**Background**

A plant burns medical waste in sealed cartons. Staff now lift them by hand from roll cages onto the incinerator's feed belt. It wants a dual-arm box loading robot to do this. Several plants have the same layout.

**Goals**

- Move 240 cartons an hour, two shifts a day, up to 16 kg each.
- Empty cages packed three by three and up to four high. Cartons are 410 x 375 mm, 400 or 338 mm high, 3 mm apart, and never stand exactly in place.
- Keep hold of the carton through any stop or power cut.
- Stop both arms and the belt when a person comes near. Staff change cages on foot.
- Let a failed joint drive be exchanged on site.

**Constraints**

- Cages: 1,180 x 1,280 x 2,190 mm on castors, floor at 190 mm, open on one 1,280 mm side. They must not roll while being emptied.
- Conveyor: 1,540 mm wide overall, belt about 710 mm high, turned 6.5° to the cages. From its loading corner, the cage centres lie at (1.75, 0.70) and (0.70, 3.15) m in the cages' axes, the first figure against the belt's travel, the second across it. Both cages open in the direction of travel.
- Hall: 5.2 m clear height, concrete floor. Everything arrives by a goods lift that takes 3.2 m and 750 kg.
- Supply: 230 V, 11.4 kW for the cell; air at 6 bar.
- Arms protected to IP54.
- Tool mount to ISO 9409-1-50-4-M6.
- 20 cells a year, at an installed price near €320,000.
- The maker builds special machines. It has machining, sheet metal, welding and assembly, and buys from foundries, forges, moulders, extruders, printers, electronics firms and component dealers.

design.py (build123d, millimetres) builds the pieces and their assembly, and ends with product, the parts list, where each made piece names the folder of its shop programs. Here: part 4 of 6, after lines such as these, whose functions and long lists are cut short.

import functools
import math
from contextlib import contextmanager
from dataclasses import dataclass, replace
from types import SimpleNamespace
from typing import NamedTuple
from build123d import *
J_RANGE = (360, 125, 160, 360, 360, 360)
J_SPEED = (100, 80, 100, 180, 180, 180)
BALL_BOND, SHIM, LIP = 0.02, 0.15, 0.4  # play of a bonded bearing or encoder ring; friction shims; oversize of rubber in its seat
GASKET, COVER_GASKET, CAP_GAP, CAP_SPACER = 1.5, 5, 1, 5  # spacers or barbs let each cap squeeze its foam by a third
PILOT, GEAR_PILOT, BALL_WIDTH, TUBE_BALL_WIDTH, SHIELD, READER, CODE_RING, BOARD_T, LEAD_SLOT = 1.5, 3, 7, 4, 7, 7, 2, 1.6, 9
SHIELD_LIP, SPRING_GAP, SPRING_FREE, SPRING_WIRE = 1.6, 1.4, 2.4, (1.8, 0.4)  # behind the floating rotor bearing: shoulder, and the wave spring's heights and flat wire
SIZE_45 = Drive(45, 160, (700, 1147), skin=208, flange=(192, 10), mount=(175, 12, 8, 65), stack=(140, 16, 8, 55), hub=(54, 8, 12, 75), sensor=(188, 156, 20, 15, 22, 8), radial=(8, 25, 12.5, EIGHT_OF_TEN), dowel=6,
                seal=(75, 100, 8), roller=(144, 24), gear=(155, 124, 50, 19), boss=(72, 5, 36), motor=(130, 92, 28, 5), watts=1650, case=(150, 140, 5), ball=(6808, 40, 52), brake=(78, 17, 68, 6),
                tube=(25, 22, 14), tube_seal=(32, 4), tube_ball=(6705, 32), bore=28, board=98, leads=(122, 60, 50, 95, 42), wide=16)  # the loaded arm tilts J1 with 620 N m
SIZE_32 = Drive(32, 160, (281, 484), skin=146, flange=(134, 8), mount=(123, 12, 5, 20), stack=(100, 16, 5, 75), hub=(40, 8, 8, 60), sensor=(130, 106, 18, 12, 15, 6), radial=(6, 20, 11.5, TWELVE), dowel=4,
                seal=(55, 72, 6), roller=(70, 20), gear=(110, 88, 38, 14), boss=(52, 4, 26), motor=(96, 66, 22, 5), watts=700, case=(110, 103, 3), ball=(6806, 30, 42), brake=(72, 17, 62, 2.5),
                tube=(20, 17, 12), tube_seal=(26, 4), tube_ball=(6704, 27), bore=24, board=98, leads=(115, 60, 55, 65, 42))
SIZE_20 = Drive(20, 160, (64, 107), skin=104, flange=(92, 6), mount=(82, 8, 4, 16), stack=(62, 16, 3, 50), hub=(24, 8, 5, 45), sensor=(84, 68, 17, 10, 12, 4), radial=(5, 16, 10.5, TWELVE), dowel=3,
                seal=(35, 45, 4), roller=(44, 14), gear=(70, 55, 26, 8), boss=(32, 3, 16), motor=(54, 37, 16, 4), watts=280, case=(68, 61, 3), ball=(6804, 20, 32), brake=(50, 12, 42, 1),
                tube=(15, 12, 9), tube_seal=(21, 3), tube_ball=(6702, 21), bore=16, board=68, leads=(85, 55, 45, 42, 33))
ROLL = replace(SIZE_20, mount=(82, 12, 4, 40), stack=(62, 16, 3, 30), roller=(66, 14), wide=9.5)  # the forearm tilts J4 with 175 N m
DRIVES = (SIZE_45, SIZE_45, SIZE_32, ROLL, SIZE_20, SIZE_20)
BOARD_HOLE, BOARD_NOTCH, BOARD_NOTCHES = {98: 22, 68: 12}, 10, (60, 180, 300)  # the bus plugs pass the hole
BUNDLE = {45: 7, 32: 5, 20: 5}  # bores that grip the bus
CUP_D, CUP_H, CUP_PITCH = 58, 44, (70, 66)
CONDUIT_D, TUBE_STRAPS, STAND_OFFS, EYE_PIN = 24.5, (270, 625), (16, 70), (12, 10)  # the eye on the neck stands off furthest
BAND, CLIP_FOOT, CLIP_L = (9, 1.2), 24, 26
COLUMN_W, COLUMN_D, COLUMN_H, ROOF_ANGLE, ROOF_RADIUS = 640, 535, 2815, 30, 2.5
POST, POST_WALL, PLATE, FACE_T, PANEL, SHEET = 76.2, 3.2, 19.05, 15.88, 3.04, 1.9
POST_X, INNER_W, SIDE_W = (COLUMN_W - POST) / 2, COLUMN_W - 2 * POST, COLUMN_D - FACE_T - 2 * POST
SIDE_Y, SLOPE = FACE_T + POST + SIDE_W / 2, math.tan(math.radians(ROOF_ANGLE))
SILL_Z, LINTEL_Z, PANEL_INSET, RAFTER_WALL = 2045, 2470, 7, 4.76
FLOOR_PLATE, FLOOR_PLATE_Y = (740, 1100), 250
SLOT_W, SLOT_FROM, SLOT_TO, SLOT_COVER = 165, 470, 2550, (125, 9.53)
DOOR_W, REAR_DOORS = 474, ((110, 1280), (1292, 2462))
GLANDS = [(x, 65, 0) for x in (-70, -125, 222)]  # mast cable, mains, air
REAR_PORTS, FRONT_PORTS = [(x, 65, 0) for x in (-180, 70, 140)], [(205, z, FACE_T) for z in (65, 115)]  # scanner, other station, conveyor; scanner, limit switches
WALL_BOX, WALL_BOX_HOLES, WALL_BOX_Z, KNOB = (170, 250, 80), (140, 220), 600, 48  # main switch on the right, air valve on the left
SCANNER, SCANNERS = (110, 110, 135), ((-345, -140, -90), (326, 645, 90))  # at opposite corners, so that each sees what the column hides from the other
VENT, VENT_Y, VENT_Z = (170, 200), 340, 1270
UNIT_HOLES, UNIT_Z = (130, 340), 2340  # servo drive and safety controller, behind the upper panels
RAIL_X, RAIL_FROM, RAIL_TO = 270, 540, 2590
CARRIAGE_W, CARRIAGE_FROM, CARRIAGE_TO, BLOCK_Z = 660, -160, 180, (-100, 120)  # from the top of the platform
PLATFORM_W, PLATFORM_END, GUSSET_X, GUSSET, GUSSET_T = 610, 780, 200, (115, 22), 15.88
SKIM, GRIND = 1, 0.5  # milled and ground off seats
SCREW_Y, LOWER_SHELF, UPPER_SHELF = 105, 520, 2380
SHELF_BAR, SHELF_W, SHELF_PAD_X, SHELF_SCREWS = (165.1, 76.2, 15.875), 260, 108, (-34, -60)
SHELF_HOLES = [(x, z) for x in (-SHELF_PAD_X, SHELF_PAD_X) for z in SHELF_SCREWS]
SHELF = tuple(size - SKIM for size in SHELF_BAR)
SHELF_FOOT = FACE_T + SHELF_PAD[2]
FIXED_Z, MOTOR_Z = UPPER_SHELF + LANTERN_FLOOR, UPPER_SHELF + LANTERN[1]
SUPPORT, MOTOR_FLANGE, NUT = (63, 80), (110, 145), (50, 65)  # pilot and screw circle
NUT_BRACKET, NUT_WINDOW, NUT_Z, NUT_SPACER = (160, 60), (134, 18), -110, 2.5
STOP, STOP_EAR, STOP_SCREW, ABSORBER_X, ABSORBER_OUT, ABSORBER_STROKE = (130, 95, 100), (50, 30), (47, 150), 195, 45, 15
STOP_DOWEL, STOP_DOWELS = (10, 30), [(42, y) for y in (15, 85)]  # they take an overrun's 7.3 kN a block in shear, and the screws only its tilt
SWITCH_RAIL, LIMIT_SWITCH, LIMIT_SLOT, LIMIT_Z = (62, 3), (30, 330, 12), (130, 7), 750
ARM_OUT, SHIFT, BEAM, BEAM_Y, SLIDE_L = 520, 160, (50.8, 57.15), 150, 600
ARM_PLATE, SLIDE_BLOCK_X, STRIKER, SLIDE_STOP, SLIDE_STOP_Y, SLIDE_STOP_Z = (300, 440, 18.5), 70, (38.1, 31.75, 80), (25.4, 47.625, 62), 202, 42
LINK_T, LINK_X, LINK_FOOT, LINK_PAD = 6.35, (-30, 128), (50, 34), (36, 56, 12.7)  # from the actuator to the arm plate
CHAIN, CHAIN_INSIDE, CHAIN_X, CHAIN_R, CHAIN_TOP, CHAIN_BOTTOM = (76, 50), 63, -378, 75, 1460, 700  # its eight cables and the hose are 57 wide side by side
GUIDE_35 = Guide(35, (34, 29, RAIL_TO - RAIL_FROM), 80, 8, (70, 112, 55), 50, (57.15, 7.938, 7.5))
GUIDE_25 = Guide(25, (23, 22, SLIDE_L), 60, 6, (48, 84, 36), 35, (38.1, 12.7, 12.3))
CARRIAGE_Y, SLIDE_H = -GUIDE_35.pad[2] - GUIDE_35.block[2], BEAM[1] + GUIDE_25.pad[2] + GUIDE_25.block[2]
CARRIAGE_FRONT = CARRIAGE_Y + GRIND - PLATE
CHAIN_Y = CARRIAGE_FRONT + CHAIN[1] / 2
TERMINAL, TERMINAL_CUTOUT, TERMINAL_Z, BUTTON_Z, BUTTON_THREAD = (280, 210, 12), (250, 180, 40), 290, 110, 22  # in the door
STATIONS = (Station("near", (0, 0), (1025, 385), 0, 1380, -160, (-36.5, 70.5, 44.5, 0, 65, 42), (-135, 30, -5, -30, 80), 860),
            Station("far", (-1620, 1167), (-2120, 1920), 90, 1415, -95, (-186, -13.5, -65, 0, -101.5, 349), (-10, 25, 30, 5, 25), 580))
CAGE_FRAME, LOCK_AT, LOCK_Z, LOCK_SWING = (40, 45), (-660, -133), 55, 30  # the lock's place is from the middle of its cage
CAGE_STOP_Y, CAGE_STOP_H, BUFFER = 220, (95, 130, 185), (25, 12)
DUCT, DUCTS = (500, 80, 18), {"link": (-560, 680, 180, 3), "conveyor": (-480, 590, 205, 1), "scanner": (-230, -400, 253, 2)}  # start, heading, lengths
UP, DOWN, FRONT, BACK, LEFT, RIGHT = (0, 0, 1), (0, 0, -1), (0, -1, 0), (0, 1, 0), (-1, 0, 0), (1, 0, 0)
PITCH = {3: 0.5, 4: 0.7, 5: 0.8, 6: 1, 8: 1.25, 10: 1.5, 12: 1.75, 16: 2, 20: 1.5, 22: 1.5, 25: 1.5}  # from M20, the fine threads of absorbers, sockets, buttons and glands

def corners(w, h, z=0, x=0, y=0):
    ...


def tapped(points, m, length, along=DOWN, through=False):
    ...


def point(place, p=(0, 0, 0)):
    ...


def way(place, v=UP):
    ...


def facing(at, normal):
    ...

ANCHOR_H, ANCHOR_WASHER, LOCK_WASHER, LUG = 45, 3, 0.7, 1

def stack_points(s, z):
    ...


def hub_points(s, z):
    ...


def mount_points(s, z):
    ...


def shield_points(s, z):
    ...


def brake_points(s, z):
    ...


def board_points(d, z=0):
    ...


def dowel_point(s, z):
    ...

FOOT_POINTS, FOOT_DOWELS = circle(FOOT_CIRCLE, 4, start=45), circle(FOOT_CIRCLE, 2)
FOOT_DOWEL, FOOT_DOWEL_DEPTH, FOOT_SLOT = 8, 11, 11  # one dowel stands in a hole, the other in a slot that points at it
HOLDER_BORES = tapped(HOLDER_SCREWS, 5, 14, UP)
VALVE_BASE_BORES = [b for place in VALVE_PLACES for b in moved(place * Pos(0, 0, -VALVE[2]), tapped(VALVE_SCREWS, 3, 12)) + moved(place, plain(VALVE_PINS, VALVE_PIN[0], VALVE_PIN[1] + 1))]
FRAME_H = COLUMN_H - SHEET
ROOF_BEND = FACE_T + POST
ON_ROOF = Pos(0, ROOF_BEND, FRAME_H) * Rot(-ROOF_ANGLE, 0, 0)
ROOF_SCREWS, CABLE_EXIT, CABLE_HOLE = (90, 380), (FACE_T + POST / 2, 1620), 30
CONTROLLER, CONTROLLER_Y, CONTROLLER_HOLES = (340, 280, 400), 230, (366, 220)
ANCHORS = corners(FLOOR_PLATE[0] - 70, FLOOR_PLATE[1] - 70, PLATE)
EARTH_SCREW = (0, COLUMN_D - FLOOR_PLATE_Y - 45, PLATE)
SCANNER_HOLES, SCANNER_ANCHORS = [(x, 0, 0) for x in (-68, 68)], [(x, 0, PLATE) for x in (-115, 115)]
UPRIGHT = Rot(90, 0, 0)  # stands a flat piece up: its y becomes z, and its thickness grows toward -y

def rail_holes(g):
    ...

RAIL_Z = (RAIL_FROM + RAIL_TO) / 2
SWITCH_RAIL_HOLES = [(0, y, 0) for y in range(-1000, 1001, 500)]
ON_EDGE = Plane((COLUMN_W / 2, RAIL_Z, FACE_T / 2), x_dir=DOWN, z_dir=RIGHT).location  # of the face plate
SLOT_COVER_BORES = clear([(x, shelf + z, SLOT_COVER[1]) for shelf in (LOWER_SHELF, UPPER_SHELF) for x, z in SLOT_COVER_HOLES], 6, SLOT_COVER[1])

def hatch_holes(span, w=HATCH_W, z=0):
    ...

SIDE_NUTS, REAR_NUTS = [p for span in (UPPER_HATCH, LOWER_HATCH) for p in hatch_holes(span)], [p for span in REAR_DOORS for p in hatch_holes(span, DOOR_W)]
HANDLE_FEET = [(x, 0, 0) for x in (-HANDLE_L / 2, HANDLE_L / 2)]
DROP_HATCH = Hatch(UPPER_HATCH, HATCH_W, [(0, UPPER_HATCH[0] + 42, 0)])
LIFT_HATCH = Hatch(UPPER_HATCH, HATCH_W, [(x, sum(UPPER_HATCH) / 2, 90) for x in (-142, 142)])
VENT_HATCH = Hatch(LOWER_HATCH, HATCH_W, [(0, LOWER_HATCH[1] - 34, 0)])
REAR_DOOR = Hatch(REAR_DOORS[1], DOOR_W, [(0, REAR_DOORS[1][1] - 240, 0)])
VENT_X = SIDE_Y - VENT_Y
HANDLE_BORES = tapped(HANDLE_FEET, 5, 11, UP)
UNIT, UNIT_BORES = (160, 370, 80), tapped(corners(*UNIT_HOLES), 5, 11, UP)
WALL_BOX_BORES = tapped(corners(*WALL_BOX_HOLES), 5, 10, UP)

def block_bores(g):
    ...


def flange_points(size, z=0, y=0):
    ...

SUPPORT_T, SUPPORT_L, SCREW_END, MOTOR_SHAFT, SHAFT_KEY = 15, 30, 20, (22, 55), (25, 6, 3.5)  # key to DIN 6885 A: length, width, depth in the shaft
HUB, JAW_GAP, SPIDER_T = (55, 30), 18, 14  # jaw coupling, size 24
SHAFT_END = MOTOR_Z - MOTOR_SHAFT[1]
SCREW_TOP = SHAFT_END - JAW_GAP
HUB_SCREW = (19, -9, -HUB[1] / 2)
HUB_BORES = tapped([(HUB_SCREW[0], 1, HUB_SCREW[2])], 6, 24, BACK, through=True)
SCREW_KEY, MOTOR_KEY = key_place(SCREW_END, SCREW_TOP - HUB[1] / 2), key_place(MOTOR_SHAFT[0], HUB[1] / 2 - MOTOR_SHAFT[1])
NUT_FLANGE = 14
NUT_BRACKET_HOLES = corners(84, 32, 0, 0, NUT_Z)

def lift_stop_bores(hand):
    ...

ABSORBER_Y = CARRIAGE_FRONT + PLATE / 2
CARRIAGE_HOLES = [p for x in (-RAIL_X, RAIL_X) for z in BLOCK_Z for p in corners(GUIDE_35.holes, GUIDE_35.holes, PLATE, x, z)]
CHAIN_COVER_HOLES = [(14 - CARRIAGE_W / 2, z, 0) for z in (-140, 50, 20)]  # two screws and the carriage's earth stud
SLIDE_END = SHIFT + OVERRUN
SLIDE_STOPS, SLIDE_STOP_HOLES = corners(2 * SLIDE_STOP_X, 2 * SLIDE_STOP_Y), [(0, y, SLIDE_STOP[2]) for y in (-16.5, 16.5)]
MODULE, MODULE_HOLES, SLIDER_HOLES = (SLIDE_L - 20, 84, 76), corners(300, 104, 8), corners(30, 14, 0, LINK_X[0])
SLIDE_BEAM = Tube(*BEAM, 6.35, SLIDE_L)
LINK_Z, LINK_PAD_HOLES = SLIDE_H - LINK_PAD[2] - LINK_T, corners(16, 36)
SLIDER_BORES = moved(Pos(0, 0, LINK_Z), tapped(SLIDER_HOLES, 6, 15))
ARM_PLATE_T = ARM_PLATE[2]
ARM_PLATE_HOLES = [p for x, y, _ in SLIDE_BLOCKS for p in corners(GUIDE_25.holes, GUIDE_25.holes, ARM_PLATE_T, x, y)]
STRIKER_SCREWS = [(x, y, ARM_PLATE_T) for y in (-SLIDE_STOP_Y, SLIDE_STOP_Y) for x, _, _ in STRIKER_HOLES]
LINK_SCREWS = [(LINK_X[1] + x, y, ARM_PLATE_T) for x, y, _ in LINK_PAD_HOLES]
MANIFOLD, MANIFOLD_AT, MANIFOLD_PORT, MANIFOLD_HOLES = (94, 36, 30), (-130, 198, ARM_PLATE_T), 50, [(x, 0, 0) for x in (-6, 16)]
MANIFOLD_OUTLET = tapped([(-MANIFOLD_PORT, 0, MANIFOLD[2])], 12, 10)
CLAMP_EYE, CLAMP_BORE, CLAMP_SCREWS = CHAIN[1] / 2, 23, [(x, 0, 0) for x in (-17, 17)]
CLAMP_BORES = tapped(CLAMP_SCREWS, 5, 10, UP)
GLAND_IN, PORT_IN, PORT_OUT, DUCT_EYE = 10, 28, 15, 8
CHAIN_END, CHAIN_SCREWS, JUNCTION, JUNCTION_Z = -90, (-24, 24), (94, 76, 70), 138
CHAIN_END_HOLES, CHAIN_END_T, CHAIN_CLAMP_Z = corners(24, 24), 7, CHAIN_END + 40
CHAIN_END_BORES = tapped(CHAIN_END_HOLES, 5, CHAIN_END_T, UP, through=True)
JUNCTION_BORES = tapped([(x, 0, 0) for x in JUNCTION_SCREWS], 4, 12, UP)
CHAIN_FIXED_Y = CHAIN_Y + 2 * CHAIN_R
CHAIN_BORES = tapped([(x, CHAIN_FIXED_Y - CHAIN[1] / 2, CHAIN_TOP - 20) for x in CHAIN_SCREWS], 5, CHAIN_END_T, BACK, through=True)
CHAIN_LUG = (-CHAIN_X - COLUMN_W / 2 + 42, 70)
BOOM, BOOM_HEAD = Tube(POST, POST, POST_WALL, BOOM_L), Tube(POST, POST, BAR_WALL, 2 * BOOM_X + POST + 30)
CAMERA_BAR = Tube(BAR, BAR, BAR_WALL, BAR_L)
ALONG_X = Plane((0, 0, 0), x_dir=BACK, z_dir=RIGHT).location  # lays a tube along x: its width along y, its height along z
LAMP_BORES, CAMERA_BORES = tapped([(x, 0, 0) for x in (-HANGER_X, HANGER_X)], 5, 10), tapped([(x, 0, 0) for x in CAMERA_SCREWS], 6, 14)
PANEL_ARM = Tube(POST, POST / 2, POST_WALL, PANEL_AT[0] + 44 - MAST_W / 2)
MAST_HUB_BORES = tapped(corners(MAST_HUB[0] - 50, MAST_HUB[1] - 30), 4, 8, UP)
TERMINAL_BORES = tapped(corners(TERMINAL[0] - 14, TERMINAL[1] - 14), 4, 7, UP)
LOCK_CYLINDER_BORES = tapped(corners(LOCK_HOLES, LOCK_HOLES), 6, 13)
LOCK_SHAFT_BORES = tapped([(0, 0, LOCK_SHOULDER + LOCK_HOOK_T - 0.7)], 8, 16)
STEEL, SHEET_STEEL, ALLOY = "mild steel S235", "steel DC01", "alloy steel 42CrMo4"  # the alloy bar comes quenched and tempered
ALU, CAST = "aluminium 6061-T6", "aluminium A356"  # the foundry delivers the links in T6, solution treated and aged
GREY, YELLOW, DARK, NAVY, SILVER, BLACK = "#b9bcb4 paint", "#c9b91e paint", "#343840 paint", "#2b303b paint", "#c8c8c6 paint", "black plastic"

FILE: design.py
def list_pieces(c):
    c.made("Arm base", CAST, SILVER)
    c.made("Shoulder, Barrel, Elbow, Roll housing, Forearm, Bend housing, Hand housing", CAST, DARK)
    c.made("Shoulder cap, Barrel cap", CAST, NAVY)
    c.made("Elbow cap, Roll cap, Bend cap, Hand cap", "resin", DARK)
    c.made("Shelf pad", STEEL, "blackened steel")
    c.made("Elbow trim, Roll trim, Forearm trim, Bend trim, Hand trim", "ABS", DARK, flexible=True)
    c.made("Arm tube, Tool flange, Gripper adapter, Pilot plug, Gripper cheek, Cup plate, Nut bracket, Motor lantern, Link pad, Lift stop left, Lift stop right, Slide stop, Camera bar", ALU, "aluminium")
    c.made("Floor plate, Front post, Rear post, Rafter, Sill, Lintel, Side sheet, Rear sheet, Chain lug, Chain cover, Carriage plate, Platform, Gusset, Slide beam, Lift pad, Slide pad, Arm plate, Striker", STEEL, GREY)
    c.made("Mast foot, Lower post, Upper post, Rung, Lower flange, Upper flange, Post cap, Boom plate, Boom, Boom head, Lamp hanger, Panel arm, Cage guide, Guide foot, Scanner foot", STEEL, GREY)
    c.made("Roof, Drop hatch, Lift hatch, Vent hatch, Rear door, Upper panel", SHEET_STEEL, GREY)
    c.made("Face plate, Boom pad, Wheel rail", STEEL, YELLOW)
    c.made("Bearing shelf, Nut spacer, Drive link", STEEL, "blackened steel")
    c.made("Slot cover", ALU, "black paint")
    c.made("Shoulder gasket, Barrel gasket, Elbow gasket, Roll gasket, Bend gasket, Hand gasket, Door gasket", "foam", "black rubber")  # self-adhesive closed-cell EPDM
    c.made("Roll flange, Roll case", ALU, "aluminium")
    for name, grams in (("Roll outer ring", 340), ("Roll inner ring", 310)):
        c.bought(name, f"crossed roller bearing with mounting holes to drawing, {ROLL.flange[0]} x {ROLL.roller[1]}, race {ROLL.roller[0]}", "steel", grams, material="steel")
    for s, (gear, roller, stator, rotor, brake, ball) in ((SIZE_45, (2300, 4700, 1560, 1000, 520, 34)), (SIZE_32, (890, 1200, 730, 400, 400, 26)), (SIZE_20, (280, 340, 170, 72, 130, 18))):
        n = s.size
        c.made(f"Front flange {n}, Gear case {n}, Motor cartridge {n}, End shield {n}", ALU, "aluminium")
        c.made(f"Torque sensor {n}, Rotor shaft {n}, Cable tube {n}", ALLOY, "steel")
        c.bought(f"Seam seal {n}", f"axial lip seal {s.flange[0]} x {s.skin - 1}", "#a8a8a4 plastic", s.size // 2, material="rubber NBR")
        unit = f"strain wave gear set, size {n}, {s.ratio}:1, high torque teeth; short cup, pilots and wave generator hub to drawing"
        c.bought(f"Circular spline {n}", unit, "steel", round(0.46 * gear), material="steel")
        c.bought(f"Flexspline {n}", unit, "steel", round(0.14 * gear), material="steel")
        c.bought(f"Wave generator {n}", unit, "steel", round(0.4 * gear), material="steel")
        unit = f"crossed roller bearing with mounting holes to drawing, {s.flange[0] if s.wide else s.gear[0]} x {s.roller[1]}, race {s.roller[0]}"
        c.bought(f"Roller outer ring {n}", unit, "steel", round(0.55 * roller), material="steel")
        c.bought(f"Roller inner ring {n}", unit, "steel", round(0.45 * roller), material="steel")
        unit = f"frameless servo motor {s.motor[0]} x {s.motor[2]}, 48 V {s.watts} W"
        c.bought(f"Stator {n}", unit, "copper", stator, material="steel")
        c.bought(f"Rotor {n}", unit, "blackened steel", rotor, material="steel")
        unit = "ball bearing {}-2RS, {} x {} x 7".format(*s.ball)
        c.bought(f"Ball outer ring {n}", unit, "steel", round(0.65 * ball), material="steel")
        c.bought(f"Ball inner ring {n}", unit, "steel", round(0.35 * ball), material="steel")
        c.bought(f"Wave spring {n}", f"wave spring washer for a bearing of {s.ball[2]}, {s.waves} waves, {SPRING_WIRE[1]} thick, free height {SPRING_FREE}", "steel", round(s.ball[2] / 60, 1), material="spring steel", flexible=True)
        unit = f"ball bearing {s.tube_ball[0]}-2RS, {s.tube[0]} x {s.tube_ball[1]} x {TUBE_BALL_WIDTH}"
        c.bought(f"Tube outer ring {n}", unit, "steel", round(0.18 * s.tube[0]), material="steel")
        c.bought(f"Tube inner ring {n}", unit, "steel", round(0.09 * s.tube[0]), material="steel")
        unit = f"spring-applied holding brake {s.brake[3]} N m, 24 V 8 W"
        c.bought(f"Brake magnet {n}", unit, "blackened steel", round(0.85 * brake), material="steel")
        c.bought(f"Brake disc {n}", unit, "steel", round(0.15 * brake), material="steel")
        c.bought(f"Encoder reader {n}", f"two-sided read head of absolute magnetic encoders in a turned case, {s.brake[0]} mm, 3.3 V", "black paint", s.size)
        c.bought(f"Rotor encoder ring {n}", f"magnetic encoder ring, 17 bit, bore {s.ball[1] - 1}", "steel", s.size // 3)
        c.bought(f"Output encoder ring {n}", f"magnetic encoder ring, 20 bit, bore {s.tube[0] - 1}", "steel", s.size // 2)
        c.bought(f"Shaft seal {n}", "radial lip seal {} x {} x {}".format(*s.seal), "black rubber", s.size // 2, material="rubber NBR")
        c.bought(f"Tube seal {n}", "radial lip seal {} x {} x {}".format(s.tube[0], *s.tube_seal), "black rubber", 2, material="rubber NBR")
        c.bought(f"Gauge bridge {n}", "foil with a full bridge of eight strain gauges and a two-channel amplifier, 3.3 V", "orange plastic", 2)
        c.bought(f"Board grommet {n}", f"split cable grommet {BOARD_HOLE[s.board]} x {BUNDLE[n]} for a {BOARD_T} panel", "black rubber", 1, material="rubber")
        c.bought(f"Friction shim {n}", f"diamond-coated friction shim {s.boss[0] - 1} x {SHIM}", "steel", round(s.boss[0] ** 2 / 2400, 1), material="steel")
        c.bought(f"Cable bush {n}", f"split cable grommet {s.tube[1]} x {BUNDLE[n]}", "black rubber", 2, material="rubber")
    for d in (SIZE_45.board, SIZE_20.board):
        c.made(f"Drive board {d}", "FR4", "green plastic")
    for length in (25, 30):
        c.bought(f"Standoff {length}", f"hexagon spacer M3 x {length}, male and female", "brass", 4, tapped([(0, 0, length)], 3, 8), [(3, 0.5, 0, -6)])
    c.bought("Cap spacer", f"spacer ring 3.2 x {CAP_SPACER} x {CAP_GAP}", "stainless steel", 0.1)
    c.bought("Tool socket", "M8 panel socket, 8 pins, 24 V 1.5 A", "blackened steel", 12, male=[(10, 1.5, 0, -14)])
    c.bought("Base socket", "M23 hybrid panel socket, 4 pins of 28 A and 4 of 8 A", "zinc steel", 70, male=[(20, 1.5, 0, -30)])
    clip = f"stand-off clip with turnable eye for {CONDUIT_D} mm conduit"
    c.bought("Clip eye", clip, BLACK, 16, material="PA6")
    for name, grams, length in (("Tube", 16, 450), ("Forearm", 16, 380), ("Neck", 65, 300)):
        c.bought(f"{name} clip", clip, BLACK, grams, material="PA6")
        c.bought(f"{name} band", f"cable tie {BAND[0]} x {length}", BLACK, 5, material="PA6", flexible=True)
    c.bought("Conduit holder", f"conduit holder with strain relief rib for {CONDUIT_D} mm conduit, M5 inserts", BLACK, 45, HOLDER_BORES)
    c.bought("Air manifold", "manifold block with an 8 mm push-in inlet and an M12 outlet", "aluminium", 230, MANIFOLD_OUTLET)
    c.bought("Hose elbow", "45 degree swivel elbow M12 for 8 mm hose", "brass", 60, male=[(12, PITCH[12], -9, 0)], material="brass CW617N")
    c.bought("Air inlet", "bulkhead coupling plug M20 with 8 mm push-in port", "brass", 55, male=[(20, 1.5, 0, -GLAND_IN)])
    c.bought("Cable gland", "cable gland M20 x 1.5", "#aab4b8 plastic", 12, male=[(20, 1.5, 0, -GLAND_IN)])
    c.bought("Mast gland", "cable gland M25 x 1.5 with a slit insert for three cables", "#aab4b8 plastic", 20, male=[(25, 1.5, 0, -GLAND_IN)])
    c.bought("Mast gland nut", "gland locknut M25 x 1.5", "brass", 12, tapped([(0, 0, 5)], 25, 5))
    c.bought("Panel port", "M12 panel feed-through, 12 pins, thread M20 x 1.5", "zinc steel", 45, male=[(20, 1.5, 0, 10 - PORT_IN)])
    c.bought("Floor duct", f"self-adhesive floor cable protector {DUCT[1]} x {DUCT[2]} x {DUCT[0]}", "black rubber", 550, material="rubber")
    c.bought("Post grommet", f"split cable grommet {CABLE_HOLE} x {CLAMP_BORE}", "black rubber", 3, material="rubber")
    c.bought("Chain clamp", f"split strain relief clamp, {CLAMP_BORE} mm", BLACK, 25, CLAMP_BORES)
    c.bought("Tie mount", "adhesive cable tie mount 28 x 28", BLACK, 2, material="PA6")
    c.bought("Cup stem", "suction cup stem M12 with barbed nipple, self-closing valve and 4 mm push-in port", "blackened steel", 60, male=[(12, 1.75, 0, -26)])
    c.bought("Suction cup", f"bellows suction cup {CUP_D} mm, polyurethane", "#2f9a44 plastic", 25, material="rubber")
    c.bought("Valve base", "sub-base for two valves, with CAN node", "#3a3d42 paint", 150, VALVE_BASE_BORES)
    c.bought("Solenoid valve", "3/2 sub-base solenoid valve, normally open or shut by its gasket, 24 V 1.5 W", BLACK, 42)
    unit = "bank of five vacuum ejectors with non-return valves, filters, silencers and a vacuum switch, 24 V 1 W"
    for name, finish, grams in (("Ejector base", "#2f4468 plastic", 170), ("Ejector", BLACK, 25), ("Silencer", "white plastic", 2), ("Vacuum switch", "#3a3d42 plastic", 20)):
        c.bought(name, unit, finish, grams)
    c.pieces |= {"Stem nut": {"bought": "ISO7040 M12"}, "Foot washer": {"bought": "ISO7089 M12"}}
    c.bought("Floor anchor", "wedge anchor M16 x 145", "zinc steel", 70, male=[(16, 2, 0, ANCHOR_H)])
    c.pieces |= {"Anchor washer": {"bought": "ISO7089 M16"}, "Anchor nut": {"bought": "ISO4032 M16"}}
    for name, t, grams in (("Slide beam", SLIDE_BEAM, 14), ("Boom head", BOOM_HEAD, 22), ("Camera bar", CAMERA_BAR, 6), ("Panel arm", PANEL_ARM, 12)):
        c.bought(f"{name} plug", f"ribbed tube plug {t.w:.0f} x {t.h:.0f}", BLACK if t is CAMERA_BAR else "#b9bcb4 plastic", grams, material="PP")
    c.bought("Earth stud", "earth stud M6 x 25", "brass", 6, male=[(6, 1, -12, 13)])
    c.bought("Earth lock washer", "serrated lock washer DIN 6798 A 6.4", "zinc steel", 0.4)
    c.pieces["Earth nut"] = {"bought": "ISO4032 M6"}
    c.pieces |= {"Clinch nut": {"bought": "CLINCH M4"}, "Absorber nut": {"bought": "ISO4035 M20x1.5"}, "Stop nut": {"bought": "ISO4032 M12"}}
    c.bought("Gland nut", "gland locknut M20 x 1.5", "brass", 8, tapped([(0, 0, 5)], 20, 5))
    c.bought("Mains box", "distribution box with lockable main switch, 30 mA residual current breaker and circuit breakers, 230 V 32 A", "#b02a20 plastic", 2200, WALL_BOX_BORES)
    c.bought("Air unit", "panel air service unit: lockable shut-off and dump valve, filter and regulator, 6 bar", "#3a3d42 plastic", 1400, WALL_BOX_BORES)
    c.bought("Scanner", "safety laser scanner, 275 degrees, 5.5 m, with a link socket for a second one, 24 V 7 W", "#d8c020 plastic", 1150)
    for name, finish, grams in (("Switch rail", "#3a3d42 paint", 1050), ("Limit switch", "#e0b820 plastic", 160)):
        c.bought(name, "prewired sensor rail with two inductive slow-down and limit switches, 24 V 1 W", finish, grams)
    c.bought("Handle", "bow handle 128 mm, M5", "chrome", 90, HANDLE_BORES)
    c.bought("Vent", "snap-in filter grille 170 x 200", "#e2e2dc plastic", 200, material="ABS")
    c.bought("Arm controller", "arm controller with supplies of 48 V 62.5 A and 24 V 6 A, electronic bus breaker, braking resistor, contactors and fan, 230 V 3450 W", "#3a3d42 paint", 15000)
    c.bought("Servo drive", "two-axis servo drive with safe torque off, 230 V 2000 W", BLACK, 3200, UNIT_BORES)
    c.bought("Safety controller", "safety and vision controller with 24 V supply, 230 V 240 W", "#d8c020 plastic", 2600, UNIT_BORES)
    for name, g, grams in (("Lift", GUIDE_35, (12900, 1450)), ("Slide", GUIDE_25, (1900, 450))):
        c.bought(f"{name} rail", f"linear guide, size {g.size}, {g.rail[2]} long, with two blocks", "steel", grams[0], material="steel")
        c.bought(f"{name} block", f"linear guide, size {g.size}, {g.rail[2]} long, with two blocks", "steel", grams[1], block_bores(g), material="steel")
    c.bought("Ball screw", "ball screw 32 x 10 with flanged nut", "blackened steel", 11500, male=[(25, 1.5, FIXED_Z + 25, FIXED_Z + 48)], material="steel")
    c.bought("Ball nut", "ball screw 32 x 10 with flanged nut", "steel", 1000, material="steel")
    c.bought("Screw locknut", "precision locknut M25 x 1.5", "blackened steel", 100, threads=[{"male": False, "d": 25, "pitch": 1.5, "from": (0, 0, 0), "to": (0, 0, 18)}])
    c.bought("Fixed support", "flanged bearing unit FK25 with paired angular contact bearings", "blackened steel", 1300)
    c.bought("Floating support", "flanged bearing unit FF25", "blackened steel", 1000)
    unit = "backlash-free jaw coupling, size 24, with keyed clamping hubs, 60 N m"  # its jaws still hold the lift if the spider fails
    for bore in (SCREW_END, MOTOR_SHAFT[0]):
        c.bought(f"Coupling hub {bore}", unit, "aluminium", 180, HUB_BORES)
    c.bought("Shaft key", "parallel key DIN 6885 A {1} x {1} x {0}".format(*SHAFT_KEY), "steel", 7, material="steel")
    c.bought("Coupling spider", unit, "red plastic", 15, material="rubber")
    c.bought("Lift motor", "servo motor 130 mm with brake and absolute encoder, 230 V 1500 W", "black paint", 6500)
    c.bought("Lift motor rotor", "servo motor 130 mm with brake and absolute encoder, 230 V 1500 W", "steel", 2000)
    c.bought("Slide module", "linear actuator, ball screw 16 x 10, with limit switches and a servo motor with brake and absolute encoder, 230 V 400 W", "#3a3d42 paint", 6800)
    c.bought("Slider", "linear actuator, ball screw 16 x 10, with limit switches and a servo motor with brake and absolute encoder, 230 V 400 W", "aluminium", 1200, SLIDER_BORES)
    c.bought("Shock absorber", f"hydraulic shock absorber M20 x 1.5, stroke {ABSORBER_STROKE}", "blackened steel", 210, male=[(20, 1.5, 12 + ABSORBER_STROKE, 112)])
    for name, grams, bores in (*((chain, 1850, CHAIN_BORES) for chain in CHAINS), ("Chain end", 50, CHAIN_END_BORES)):
        c.bought(name, f"energy chain {CHAIN_INSIDE} x 35 inside, radius 75, with end brackets", BLACK, grams, bores, material="PA6")
    c.bought("Junction box", "sealed junction box with M23, M17 and M12 panel sockets, air bulkhead and moulded-in outgoing cables", "#aab4b8 plastic", 500, JUNCTION_BORES)
    c.bought("Light bar", "LED light bar 890 mm, 24 V 30 W", "white plastic", 900, LAMP_BORES)
    c.bought("Camera", "3D camera, 24 V 20 W", "#d8d8d8 paint", 1500, CAMERA_BORES)
    c.made("Operator case, Operator door, Holster", SHEET_STEEL, GREY)
    c.bought("Terminal", "touch terminal, 10 inches, powered over Ethernet, 24 V 12 W", "#3a3d42 plastic", 1100, TERMINAL_BORES)
    c.bought("Mast hub", "Ethernet switch with fused outputs and a pendant socket, 24 V 5 W", "#3a3d42 paint", 900, MAST_HUB_BORES)
    c.bought("Pendant", "teach pendant with stop button and enabling switch, on safe Ethernet, 24 V 6 W", "#1e2024 plastic", 900)
    unit = "emergency stop button for a 22 mm hole, two break contacts, 24 V 1 A"
    c.bought("Stop button", unit, "#d8c020 plastic", 25, male=[(BUTTON_THREAD, 1.5, 0, -12)])
    c.bought("Stop mushroom", unit, "red plastic", 10)
    c.bought("Stop button nut", "locknut M22 x 1.5", BLACK, 2, tapped([(0, 0, 5)], BUTTON_THREAD, 5))
    for unit, names in (("cranked screw-on hinge, 70 mm", ("Hinge case leaf", "Hinge door leaf")), ("draw latch with keeper", ("Draw latch", "Latch keeper"))):
        for name, grams in zip(names, (75, 50)):
            c.bought(name, unit, "#565b60 paint", grams, material="zinc")
    c.bought("Camera gland", "cable gland M25 x 1.5 with a slit insert for four cables", "#aab4b8 plastic", 20, male=[(25, 1.5, 0, -GLAND_IN)])
    c.pieces["Panel nut"] = {"bought": "ISO4032 M8"}
    unit = "signal tower, red, amber and green, 24 V 5 W"
    c.bought("Signal tower", unit, "#a8a8a4 plastic", 340, male=[(20, 1.5, 0, -12)])
    for name, finish in LENSES.items():
        c.bought(name, unit, finish, 70)
    c.made("Lock base, Lock bracket, Cage stop", STEEL, GREY)
    c.made("Lock hook", STEEL, "zinc steel")
    unit = f"pneumatic double-vane swivel cylinder, 20 N m at 6 bar, with throttles and end stops set to {LOCK_SWING} degrees"
    c.bought("Lock cylinder", unit, "aluminium", 1500, LOCK_CYLINDER_BORES)
    c.bought("Lock shaft", unit, "steel", 500, LOCK_SHAFT_BORES, material="steel")
    c.bought("Lock washer", "large washer ISO 7093 M8", "zinc steel", 6)
    c.bought("Cage buffer", "rubber buffer {} x {} with M6 stud".format(*BUFFER), "black rubber", 15, male=[(6, 1, 0, -12)])
    c.bought("Lock valve", "5/2 solenoid valve that stays as last switched, 6 mm push-in ports, 24 V 2 W", "#3a3d42 paint", 260)
    c.bought("Hose gland", "cable gland M20 x 1.5 with a slit insert for two lines", "#aab4b8 plastic", 12, male=[(20, 1.5, 0, -GLAND_IN)])
    c.bought("Carton", "medical waste carton", "#e4e0e6 paint", 8000, prop=True, material="card")
    c.bought("Low carton", "medical waste carton, low", "#e4e0e6 paint", 6500, prop=True, material="card")
    c.bought("Roll cage", "the plant's roll cage", "#565b60 paint", 70000, prop=True)
    c.bought("Conveyor", "the plant's belt conveyor", "#45464c paint", 600000, prop=True)


def build_column(c, st, f):
    """The welded frame, anchored to the floor."""
    at = lambda *p: f.column * Pos(*p)
    floor = c.put("Floor plate", at(0, FLOOR_PLATE_Y, 0), "frame")
    fronts, rears = [], []
    for side in (-1, 1):
        x = side * POST_X
        fronts.append(front := c.put("Front post", at(x, FACE_T + POST / 2, PLATE), "frame", on=[floor]))
        rears.append(rear := c.put("Rear post", at(x, COLUMN_D - POST / 2, PLATE), "frame", on=[floor]))
        sill = c.put("Sill", at(x, ROOF_BEND, SILL_Z + POST / 2) * Rot(-90, 0, 0), "frame", (side, 0, 0), 90, [front, rear])
        c.put("Rafter", f.column * ON_ROOF * Pos(x, POST / 2 * SLOPE, -POST / 2) * Rot(-90, 0, 0), "frame", (side, 0, 0), 90, [front, rear])
        c.wall("Side sheet", side_wall(f, side) * Pos(0, 0, -PANEL), SIDE_NUTS, [front, rear, sill])
        c.put("Upper panel", at(side * (INNER_W - SHEET) / 2 - SHEET / 2, 0, 0) * ALONG_X, "frame", (0, 0, -side), 40, [front, rear, sill])
    lintel = c.put("Lintel", at(-INNER_W / 2, COLUMN_D - POST / 2, LINTEL_Z + POST / 2) * ALONG_X, "frame", RIGHT, 90, rears)
    c.wall("Rear sheet", rear_wall(f) * Pos(0, 0, -PANEL), REAR_NUTS, [*rears, lintel])
    face = c.put("Face plate", front_wall(f), "frame", on=[floor, *fronts])
    for side in (-1, 1):
        c.put("Lift pad", at(side * RAIL_X, 0, RAIL_Z) * UPRIGHT * Rot(0, 0, 90 - 90 * side), "frame", on=[face])
    c.put("Chain lug", at(-(COLUMN_W + CHAIN_LUG[0]) / 2, CHAIN_FIXED_Y - CHAIN[1] / 2, CHAIN_TOP) * UPRIGHT, "frame", LEFT, on=fronts[:1])
    c.anchor(floor, at(0, FLOOR_PLATE_Y, 0), ANCHORS)
    for p in FRONT_PORTS:
        c.put("Panel port", front_wall(f) * Pos(p), "frame")
    for spot in SCANNERS:
        build_scanner(c, f.column * scanner_place(*spot))
    for piece, p in zip(("Mast gland", "Cable gland", "Air inlet", *["Panel port"] * len(REAR_PORTS)), GLANDS + REAR_PORTS):
        c.put(piece, rear_wall(f) * Pos(p), "frame")
        c.put("Mast gland nut" if piece == "Mast gland" else "Gland nut", rear_wall(f) * Pos(p) * facing((0, 0, -PANEL), DOWN), "frame", path=[way(f.column, FRONT) * 120, Vector(UP) * 200, way(f.column, (p[0], 0, 0)), way(f.column, BACK) * 250])


def scanner_place(x, y, angle):
    return Pos(x, y, PLATE) * Rot(0, 0, angle)


def build_scanner(c, place):
    c.put("Scanner", place, "frame")
    c.screws("Cap", 6, 12, place * Pos(0, 0, 5), SCANNER_HOLES, "frame")


def front_wall(f):
    return f.column * Pos(0, FACE_T, 0) * UPRIGHT


def side_wall(f, side):
    return f.column * Plane((side * (COLUMN_W / 2 - PANEL_INSET), SIDE_Y, 0), x_dir=(0, side, 0), z_dir=(side, 0, 0)).location


def rear_wall(f):
    return f.column * Plane((0, COLUMN_D - PANEL_INSET, 0), x_dir=LEFT, z_dir=BACK).location


CHAINS = ("Drag chain", "Far drag chain")
UNITS = ((-1, "Servo drive"), (1, "Safety controller"))


def box_place(f, side):
    return side_wall(f, side) * Pos(0, WALL_BOX_Z, -PANEL) * Rot(0, 180, 0)


def unit_place(f, side):
    return f.column * Plane((side * (INNER_W / 2 - SHEET), SIDE_Y + 30, UNIT_Z), x_dir=(0, -side, 0), z_dir=(-side, 0, 0)).location


def build_lift(c, st, f):
    at, carriage, spindle = lambda *p: f.column * Pos(*p), f"{st.name} carriage", f"{st.name} lift screw"
    back, axis = way(f.column, BACK), lambda z: at(0, SCREW_Y, z) * Rot(0, 0, 180)

    def hub(bore, place, key, shaft):
        c.put("Shaft key", key, spindle, path=[way(key) * 15, way(place) * 130])
        c.put(f"Coupling hub {bore}", place, spindle, travel=130, on=[shaft], by="clamp")
        c.screws("Cap", 6, 25, place * Pos(0, 0.2, 0), [HUB_SCREW], spindle, FRONT, 100)

    with c.group(f"{st.name} screw drive", path=[back * 90, Vector(UP) * 2500]):
        seat = f.carriage * Pos(0, SCREW_Y, NUT_Z - NUT_BRACKET[1] / 2)
        screw, nut = c.copy("Ball screw", axis(0), spindle), c.copy("Ball nut", seat, carriage)
        c.step([screw, nut], UP, 100)
        c.put("Nut bracket", seat, carriage, travel=1400)
        c.screws("Cap", 8, 30, seat, flange_points(NUT, -NUT_FLANGE), carriage, DOWN)
        for shelf, z, support, side, length in ((LOWER_SHELF, LOWER_SHELF, "Floating support", DOWN, 30), (UPPER_SHELF, FIXED_Z, "Fixed support", UP, 40)):
            with c.group(f"{st.name} {support.lower()}", side, 200):
                c.put("Bearing shelf", at(0, SHELF_FOOT, shelf) * Rot(0, 180, 0), "frame")
                if z > shelf:
                    c.put("Motor lantern", at(0, SCREW_Y, shelf), "frame")
                c.put(support, axis(z), "frame", travel=200)
                c.screws("Cap", 8, length, axis(z), flange_points(SUPPORT, SUPPORT_T), "frame", travel=200)
        c.put("Slot cover", cover := at(0, SHELF_FOOT, 0) * UPRIGHT, "frame", BACK, SLOT_TO - SLOT_FROM)
        c.screws("Button", 6, 16, cover, [b.at for b in SLOT_COVER_BORES], "frame")
        c.put("Screw locknut", axis(FIXED_Z + 27.02), spindle, travel=140)
        hub(SCREW_END, axis(SCREW_TOP), axis(0) * SCREW_KEY, screw)
        c.put("Coupling spider", axis(SCREW_TOP + JAW_GAP / 2), spindle, travel=90)
    for shelf in (LOWER_SHELF, UPPER_SHELF):
        for side in (-1, 1):
            c.put("Shelf pad", at(side * SHELF_PAD_X, FACE_T, shelf) * Rot(-90, 0, 0), "frame", path=[way(f.column, (side * 45, 0, 0)), back * 300, Vector(UP) * COLUMN_H])
        c.screws("Cap", 10, 35, at(0, SHELF_FOOT + SHELF[2], shelf), [(x, 0, z) for x, z in SHELF_HOLES], "frame", BACK, COLUMN_D)
    with c.group(f"{st.name} lift motor", UP, 350):
        c.step(motor := [c.copy("Lift motor", axis(MOTOR_Z), "frame"), c.copy("Lift motor rotor", axis(MOTOR_Z), spindle)], UP, 60)
        hub(MOTOR_SHAFT[0], axis(SHAFT_END) * Rot(180, 0, 0), axis(MOTOR_Z) * MOTOR_KEY, motor[1])
    c.screws("Cap", 8, 30, axis(MOTOR_Z), flange_points(MOTOR_FLANGE, SUPPORT_T), "frame")
    for x in (-RAIL_X, RAIL_X):
        y = -GUIDE_35.pad[2]
        build_guide(c, "Lift", GUIDE_35, at(x, y, RAIL_Z) * UPRIGHT, "frame", [f.carriage * Pos(x, y, z) * UPRIGHT for z in BLOCK_Z], carriage, 40)
    edge = front_wall(f) * ON_EDGE
    switches = [c.copy("Limit switch", edge * Pos(-38, z, -LIMIT_SWITCH[2]), "frame") for z in (LIMIT_Z, -LIMIT_Z)]
    c.step([c.copy("Switch rail", edge, "frame"), *switches], way(edge), 40)
    c.screws("Button", 5, 10, edge * Pos(0, 0, SWITCH_RAIL[1]), SWITCH_RAIL_HOLES, "frame")
    plate_at = f.carriage * Pos(0, CARRIAGE_Y + GRIND, 0) * UPRIGHT
    with c.group(carriage, -back):
        plate = c.put("Carriage plate", plate_at, carriage)
        platform = c.put("Platform", f.slide * Pos(0, 0, -PLATE), carriage, FRONT, on=[plate])
        for x in (-GUSSET_X, GUSSET_X):
            c.put("Gusset", f.carriage * Plane((x + GUSSET_T / 2, CARRIAGE_FRONT, -PLATE), x_dir=FRONT, z_dir=LEFT).location, carriage, FRONT, on=[plate, platform])
        for y in (-BEAM_Y, BEAM_Y):
            beam = c.put("Slide beam", f.slide * Pos(-SLIDE_L / 2, y, BEAM[1] / 2) * ALONG_X, carriage, BACK, on=[platform])
            c.put("Slide pad", f.slide * Pos(0, y, BEAM[1]) * Rot(0, 0, math.copysign(90, y)), carriage, on=[beam])
    c.screws("Cap", 8, 30, plate_at, CARRIAGE_HOLES, carriage)
    c.put("Nut spacer", f.carriage * Pos(0, CARRIAGE_Y + NUT_SPACER, NUT_Z) * UPRIGHT, carriage, FRONT, 100)
    c.screws("Cap", 10, 40, plate_at * Pos(0, 0, PLATE), NUT_BRACKET_HOLES, carriage)
    ends = (RAIL_FROM + ABSORBER_OUT - CARRIAGE_FROM - st.lift, RAIL_TO - ABSORBER_OUT - CARRIAGE_TO - st.lift)
    for z, up, end in ((RAIL_FROM, -1, ends[0]), (RAIL_TO, 1, ends[1])):
        for side in (-1, 1):
            place = at(side * ABSORBER_X, 0, z) * UPRIGHT * Rot(0, 0, 90 - 90 * up)
            for x, y in STOP_DOWELS:
                c.dowel(*STOP_DOWEL, place * Pos(side * up * x, y, -STOP_DOWEL[1] / 2), "frame", c.last("Face plate"))
            c.put("Lift stop right" if side == up else "Lift stop left", place, "frame")
            c.screws("Cap", 10, 110, place, [b.at for b in lift_stop_bores(side * up)], "frame")
            absorber = c.put("Shock absorber", place * facing((0, -ABSORBER_OUT, -ABSORBER_Y), BACK), "frame", DOWN, 85)
            c.put("Absorber nut", place * facing((0, STOP_EAR[1], -ABSORBER_Y), BACK), "frame", travel=80)
            with c.group(f"stop screw {len(c.places['Absorber nut'])}", way(place, BACK), STOP_SCREW[1]):
                c.screws("Hex", 12, STOP_SCREW[1], place, [(side * up * STOP_SCREW[0], STOP_SCREW[1] - ABSORBER_OUT + ABSORBER_STROKE - 1, -ABSORBER_Y)], "frame", BACK)
                c.put("Stop nut", place * facing((side * up * STOP_SCREW[0], STOP[2], -ABSORBER_Y), BACK), "frame", DOWN, STOP_SCREW[1])
        c.stops.append({"joint": f"{st.name} lift", "at": end, "between": [plate, absorber]})
    c.joints += [{"name": f"{st.name} lift", "type": "slide", "on": "frame", "moves": carriage, "at": point(f.carriage, (RAIL_X, -20, 0)), "axis": UP, "range": ends},
                 {"name": spindle, "type": "hinge", "on": "frame", "moves": spindle, "at": point(f.column, (0, SCREW_Y, UPPER_SHELF)), "axis": UP}]
    c.couples.append({"follows": spindle, "drive": f"{st.name} lift", "ratio": -36, "between": [screw, nut], "unit": True})
    c.drives.append({"joint": f"{st.name} lift", "by": motor, "rated": 4000, "peak": 12000, "speed": 188, "brake": True})  # 7.16 N m on a lead of 10, at 0.8 of the 1410 rpm that the screw's length allows


def build_guide(c, name, g, place, body, blocks, moving, screw_length):
    c.put(f"{name} rail", place, body)
    c.screws("Cap", g.thread, screw_length, place, [(0, y, g.rail[1] - 1.5 * g.thread) for y in rail_holes(g)], body)
    for at in blocks:
        c.put(f"{name} block", at, moving, BACK, g.rail[2] / 2 + g.block[1] - (place.inverse() * at).position.Y)

def build_slide(c, st, f):
    carriage, slide = f"{st.name} carriage", f"{st.name} base"
    across, seat = Rot(0, 0, -90), BEAM[1] + GUIDE_25.pad[2]
    for back in (0, 1):
        c.plugs("Slide beam", SLIDE_BEAM, carriage, back)
    for y in (-BEAM_Y, BEAM_Y):
        blocks = [f.slide * Pos(st.shift + x, y, seat) * across for x in (-SLIDE_BLOCK_X, SLIDE_BLOCK_X)]
        build_guide(c, "Slide", GUIDE_25, f.slide * Pos(0, y, seat) * across, carriage, blocks, slide, 25)
    module = [c.copy("Slide module", f.slide, carriage), c.copy("Slider", f.slide * Pos(st.shift, 0, 0), slide)]
    c.step(module, UP, 120)
    c.screws("Cap", 6, 20, f.slide, MODULE_HOLES, carriage)
    absorbers = []
    for x, y, _ in SLIDE_STOPS:
        c.put("Slide stop", f.slide * Pos(x, y), carriage, travel=110)
        c.screws("Cap", 6, 80, f.slide * Pos(x, y), SLIDE_STOP_HOLES, carriage)
        absorbers.append(c.put("Shock absorber", f.slide * facing((math.copysign(SLIDE_END + STRIKER[0] / 2, x), y, SLIDE_STOP_Z), (x, 0, 0)), carriage, DOWN, 85))
        c.put("Absorber nut", f.slide * facing((x + math.copysign(SLIDE_STOP[0] / 2, x), y, SLIDE_STOP_Z), (x, 0, 0)), carriage)
    c.put("Drive link", link := f.slide * Pos(st.shift, 0, LINK_Z), slide)
    c.screws("Cap", 6, 20, link * Pos(0, 0, LINK_T), SLIDER_HOLES, slide)
    c.put("Link pad", link * Pos(LINK_X[1], 0, LINK_T), slide)
    with c.group(f"{st.name} arm plate"):
        plate = c.put("Arm plate", f.plate, slide)
        strikers = [c.put("Striker", f.plate * Pos(0, y, -STRIKER[2]), slide, DOWN) for y in (-SLIDE_STOP_Y, SLIDE_STOP_Y)]
        c.screws("Cap", 8, 35, f.plate, STRIKER_SCREWS, slide)
        c.put("Air manifold", f.plate * Pos(MANIFOLD_AT), slide)
        c.put("Hose elbow", hose_elbow(st, f), slide, travel=12)
        c.screws("Cap", 6, 45, f.plate * Pos(MANIFOLD_AT) * Pos(0, 0, MANIFOLD[2]), MANIFOLD_HOLES, slide)
        for x, y, _ in FOOT_DOWELS:
            c.dowel(FOOT_DOWEL, 20, f.plate * Pos(x, y, ARM_PLATE_T - 10), slide, plate)
    c.screws("Cap", 6, 25, f.plate, ARM_PLATE_HOLES, slide)
    c.screws("Sunk", 6, 40, f.plate, LINK_SCREWS, slide)
    ends = (-SLIDE_END - st.shift, SLIDE_END - st.shift)
    c.joints.append({"name": f"{st.name} shift", "type": "slide", "on": carriage, "moves": slide, "at": point(f.plate, (0, BEAM_Y, -20)), "axis": way(f.slide, RIGHT), "range": ends})
    c.stops += [{"joint": f"{st.name} shift", "at": end, "between": [strikers[0], absorber]} for end, absorber in zip(ends, absorbers[::2])]
    c.drives.append({"joint": f"{st.name} shift", "by": module, "rated": 700, "peak": 2100, "speed": 300, "brake": True})  # 1.27 N m on a lead of 10


def hose_elbow(st, f):
    return f.plate * Pos(MANIFOLD_AT) * Pos(MANIFOLD_OUTLET[0].at) * Rot(0, 0, st.swivels[0])


def carriage_earth(f):
    return f.carriage * Pos(0, CARRIAGE_FRONT - PANEL, 0) * UPRIGHT * Pos(CHAIN_COVER_HOLES[2])


def chain_clamps(f):
    return [on_wall(frame, (CHAIN_X, y - CLAMP_EYE, z), BACK, DOWN) for frame, y, z in ((f.column, CHAIN_FIXED_Y, CHAIN_TOP + 20), (f.carriage, CHAIN_Y, CHAIN_CLAMP_Z))]


def build_cabinet(c, st, f, posts):
    """The electric units, the drag chain and its cover."""
    carriage, cover = f"{st.name} carriage", f.carriage * Pos(0, CARRIAGE_FRONT, 0) * UPRIGHT
    floor = f.column * Pos(0, CONTROLLER_Y, PLATE)
    c.put("Arm controller", floor, "frame", path=[way(f.column, BACK) * 110, Vector(UP) * 130, way(f.column, BACK) * 450])
    c.screws("Cap", 6, 20, floor, corners(*CONTROLLER_HOLES, 3), "frame")
    posts.earth = ties(c, c.last("Arm controller"), floor, [(-20, 100, CONTROLLER[2])], UP, RIGHT, 6, path=[Vector(UP) * 60, way(f.column, BACK) * 450])

    def earth(place, body, **words):
        for piece, z in (("Earth stud", 0), ("Earth lock washer", 0), ("Earth nut", LOCK_WASHER + LUG)):
            c.put(piece, place * Pos(0, 0, z), body, **words)

    earth(f.column * Pos(0, FLOOR_PLATE_Y, 0) * Pos(EARTH_SCREW), "frame", path=[Vector(UP) * 150, way(f.column, BACK) * 150])
    for side, unit in UNITS:
        c.put(unit, unit_place(f, side), "frame", travel=30)
        c.screws("Button", 5, 10, unit_place(f, side), corners(*UNIT_HOLES, -SHEET), "frame", DOWN)
    for side, box in ((-1, "Air unit"), (1, "Mains box")):
        c.put(box, box_place(f, side), "frame", path=[way(box_place(f, side)) * 160, way(f.column, BACK) * 450])
        c.screws("Button", 5, 10, box_place(f, side), corners(*WALL_BOX_HOLES, -PANEL), "frame", DOWN)
    c.put(CHAINS[STATIONS.index(st)], f.column * Pos(CHAIN_X, 0, 0), "frame", LEFT, 100)
    c.screws("Button", 5, 10, f.column * Pos(CHAIN_X, -PANEL, 0), [b.at for b in CHAIN_BORES], "frame", FRONT)

    def clamp(place, body):
        c.put("Chain clamp", place, body)
        c.screws("Button", 5, 10, place * Pos(0, 0, -PANEL), CLAMP_SCREWS, body, DOWN)

    clamp(chain_clamps(f)[0], "frame")
    for x, side in ((-INNER_W / 2, RIGHT), (-COLUMN_W / 2, LEFT)):
        c.put("Post grommet", f.column * facing((x, *CABLE_EXIT), side), "frame", on=[c.last("Front post", 1)], by="press")
    with c.group(f"{st.name} chain cover", way(cover)):
        c.put("Chain cover", cover, carriage)
        clamp(chain_clamps(f)[1], carriage)
        c.put("Chain end", bracket := cover * Pos(CHAIN_X, CHAIN_END, 0) * Rot(0, 180, 0), carriage)
        c.screws("Button", 5, 10, bracket * Pos(0, 0, -PANEL), CHAIN_END_HOLES, carriage, DOWN)
        c.put("Junction box", cover * Pos(CHAIN_X, JUNCTION_Z, PANEL), carriage)
        c.screws("Sunk", 4, 12, cover * Pos(CHAIN_X, JUNCTION_Z, 0), [b.at for b in JUNCTION_BORES], carriage, DOWN)
    c.screws("Cap", 6, 20, cover * Pos(0, 0, PANEL), CHAIN_COVER_HOLES[:2], carriage)
    earth(carriage_earth(f), carriage)


def build_cover(c, name, h, place):
    with c.group(f"{name.lower()} {len(c.places.get(name, ())) + 1}", way(place)):
        cover = c.put(name, place, "frame")
        for x, y, angle in h.handles:
            c.put("Handle", place * Pos(x, y, SHEET) * Rot(0, 0, angle), "frame")
            c.screws("Button", 5, 10, place * Pos(x, y, 0) * Rot(0, 0, angle), HANDLE_FEET, "frame", DOWN)
        if h is VENT_HATCH:
            c.put("Vent", place * Pos(VENT_X, VENT_Z, SHEET), "frame", on=[cover], by="snap")
    c.screws("Button", 4, 8, place, hatch_holes(h.span, h.w, SHEET), "frame", UP, 120)


def close_sides(c, st, f):
    for side in (-1, 1):
        build_cover(c, *(("Drop hatch", DROP_HATCH) if st is STATIONS[0] else ("Lift hatch", LIFT_HATCH)), side_wall(f, side))
        build_cover(c, "Vent hatch", VENT_HATCH, side_wall(f, side))


def close_cabinet(c, f):
    for low, _ in REAR_DOORS:
        build_cover(c, "Rear door", REAR_DOOR, rear_wall(f) * Pos(0, low - REAR_DOOR.span[0], 0))
    c.put("Roof", f.column * Pos(0, 0, FRAME_H), "frame")
    c.screws("Button", 4, 8, f.column * ON_ROOF, [(x, s, SHEET) for x in (-POST_X, POST_X) for s in ROOF_SCREWS], "frame")


def board_place(place, s):
    return place * Pos(0, 0, s.board_z) * Rot(180, 0, 0)


def build_drive(c, st, f, k, housing, output):
    """Joint k + 1: its cartridge is built on the bench and goes into the housing from the output side."""
    s, place, joint = DRIVES[k], f.drives[k], f"{st.name} J{k + 1}"
    rotor, out, n = f"{joint} rotor", way(f.drives[k]), DRIVES[k].size
    frames = {housing: place, rotor: place, output: f.outputs[k]}
    name = lambda piece: ROLL_PIECES[piece] if s is ROLL and piece in ROLL_PIECES else f"{piece} {n}"
    put = lambda piece, body, side, travel=60, z=0, **words: c.put(name(piece), frames[body] * Pos(0, 0, z), body, side, travel, **words)
    pair = lambda fixed, moving, body, z=0: [c.copy(name(fixed), place * Pos(0, 0, z), housing), c.copy(name(moving), frames[body] * Pos(0, 0, z), body)]
    with c.group(f"{joint} drive", out, 20 - s.board_z):
        cartridge = put("Motor cartridge", housing, UP)
        stator = put("Stator", housing, DOWN, on=[cartridge], by="glue")
        with c.group(rotor, -out, 110):
            shaft = put("Rotor shaft", rotor, UP)
            magnets = put("Rotor", rotor, DOWN, 90, on=[shaft], by="glue")
            for z, side in ((s.room_z, out), (s.rear_ball_z, -out)):
                c.step(rings := pair("Ball outer ring", "Ball inner ring", rotor, z), side, 50)
                c.joins.append([rings[1], shaft, "press"])
                if z == s.room_z:  # the rear outer ring slides in the end shield
                    c.joins.append([rings[0], cartridge, "glue"])  # a retaining compound that lets go under a puller
        put("Wave spring", housing, DOWN, z=s.spring_z)
        put("End shield", housing, DOWN)
        c.screws("Cap", s.case[2], 16, place, shield_points(s, s.brake_z), housing, DOWN)
        wave = put("Wave generator", rotor, UP, on=[shaft], by="press")  # the shaft's bare tail stands on the anvil, so the bearings take no force
        put("Tube seal", rotor, UP, on=[wave], by="press")
        c.step(brake := pair("Brake magnet", "Brake disc", rotor), -out, 40)  # now the wave generator stands on it
        c.joins.append([brake[1], shaft, "press"])
        put("Rotor encoder ring", rotor, DOWN, on=[shaft], by="glue")
        reader = put("Encoder reader", housing, DOWN)
        c.screws("Cap", 3, s.brake[1] + 13, place, brake_points(s, s.encoder_z - READER), housing, DOWN)
        put("Circular spline", housing, UP)
        put("Gear case", housing, UP)
        stack_screws = lambda: c.screws("Cap", *s.stack[2:], place, stack_points(s, s.heads_z), housing)
        if s.wide:
            stack_screws()
        with c.group(f"{joint} output", out, -s.board_z):
            tube = put("Cable tube", output, UP)
            cup = put("Flexspline", output, UP, 90)
            put("Friction shim", output, UP, z=s.gear_z - SHIM)
            c.step(roller := pair("Roller outer ring", "Roller inner ring", output), out, 40)
            c.joins.append([roller[1], tube, "press"])
        flange = put("Front flange", housing, UP)
        if not s.wide:
            stack_screws()
        put("Shaft seal", housing, UP, on=[flange], by="press")
        c.step(rings := pair("Tube outer ring", "Tube inner ring", output, s.encoder_z - READER), -out, 20)
        c.joins += [[rings[0], reader, "glue"], [rings[1], tube, "press"]]
        put("Output encoder ring", output, DOWN, on=[tube], by="glue")
        c.step([c.copy(f"Standoff {s.brake[1] + 13}", place * facing(p, DOWN), housing) for p in board_points(s.board, s.brake_z)], -out, 40)
        board = c.put(f"Drive board {s.board}", board_place(place, s), housing)
        c.screws("Button", 3, 8, board_place(place, s), board_points(s.board, BOARD_T), housing)
        grommet = c.put(f"Board grommet {n}", board_place(place, s), housing, travel=10, on=[board], by="press")
    c.screws("Cap", *s.mount[2:], place, mount_points(s, s.front), housing)
    put("Friction shim", output, UP, z=s.roller_z - PILOT - SHIM)
    put("Seam seal", housing, UP, 20, on=[f"{HOUSINGS[k]}-{STATIONS.index(st) + 1}"], by="press")
    with c.group(f"{joint} sensor", out, 50):
        sensor = put("Torque sensor", output, UP)
        gauge = put("Gauge bridge", output, UP, on=[sensor], by="glue")
        c.dowel(s.dowel, 2 * s.dowel + 2, f.outputs[k] * Pos(dowel_point(s, s.rim_z - s.dowel - 1)), output, sensor, diamond=True)
    c.screws("Cap", *s.hub[2:], f.outputs[k], hub_points(s, s.web_z), output)
    bush = put("Cable bush", output, UP, 20, on=[sensor], by="press")
    sense = -1 if k == 1 else 1  # J2 rides in the link that it lifts
    axis = way(f.links[k + 1], BACK if k in (1, 2, 4) else UP)
    on, moves = (housing, output)[::sense]
    c.joints += [{"name": joint, "type": "hinge", "on": on, "moves": moves, "at": point(place, (0, 0, s.roller_z - s.roller[1] / 2)), "axis": axis, "range": (-J_RANGE[k] - st.angles[k], J_RANGE[k] - st.angles[k])},
                 {"name": rotor, "type": "hinge", "on": housing, "moves": rotor, "at": point(place, (0, 0, s.room_z)), "axis": axis}]
    c.couples.append({"follows": rotor, "drive": joint, "ratio": -sense * s.ratio, "between": [wave, cup], "unit": True})
    c.drives.append({"joint": joint, "by": [stator, magnets], "rated": s.torque[0], "peak": s.torque[1], "speed": J_SPEED[k], "brake": True})
    return SimpleNamespace(joint=joint, size=s, place=place, output=f.outputs[k], board=board, stator=stator, brake=brake[0], reader=reader, grommet=grommet, gauge=gauge, bush=bush)


def gauge_place(place, s):
    return place * Pos(6.5 - s.sensor[1] / 2, 0, s.web_z)
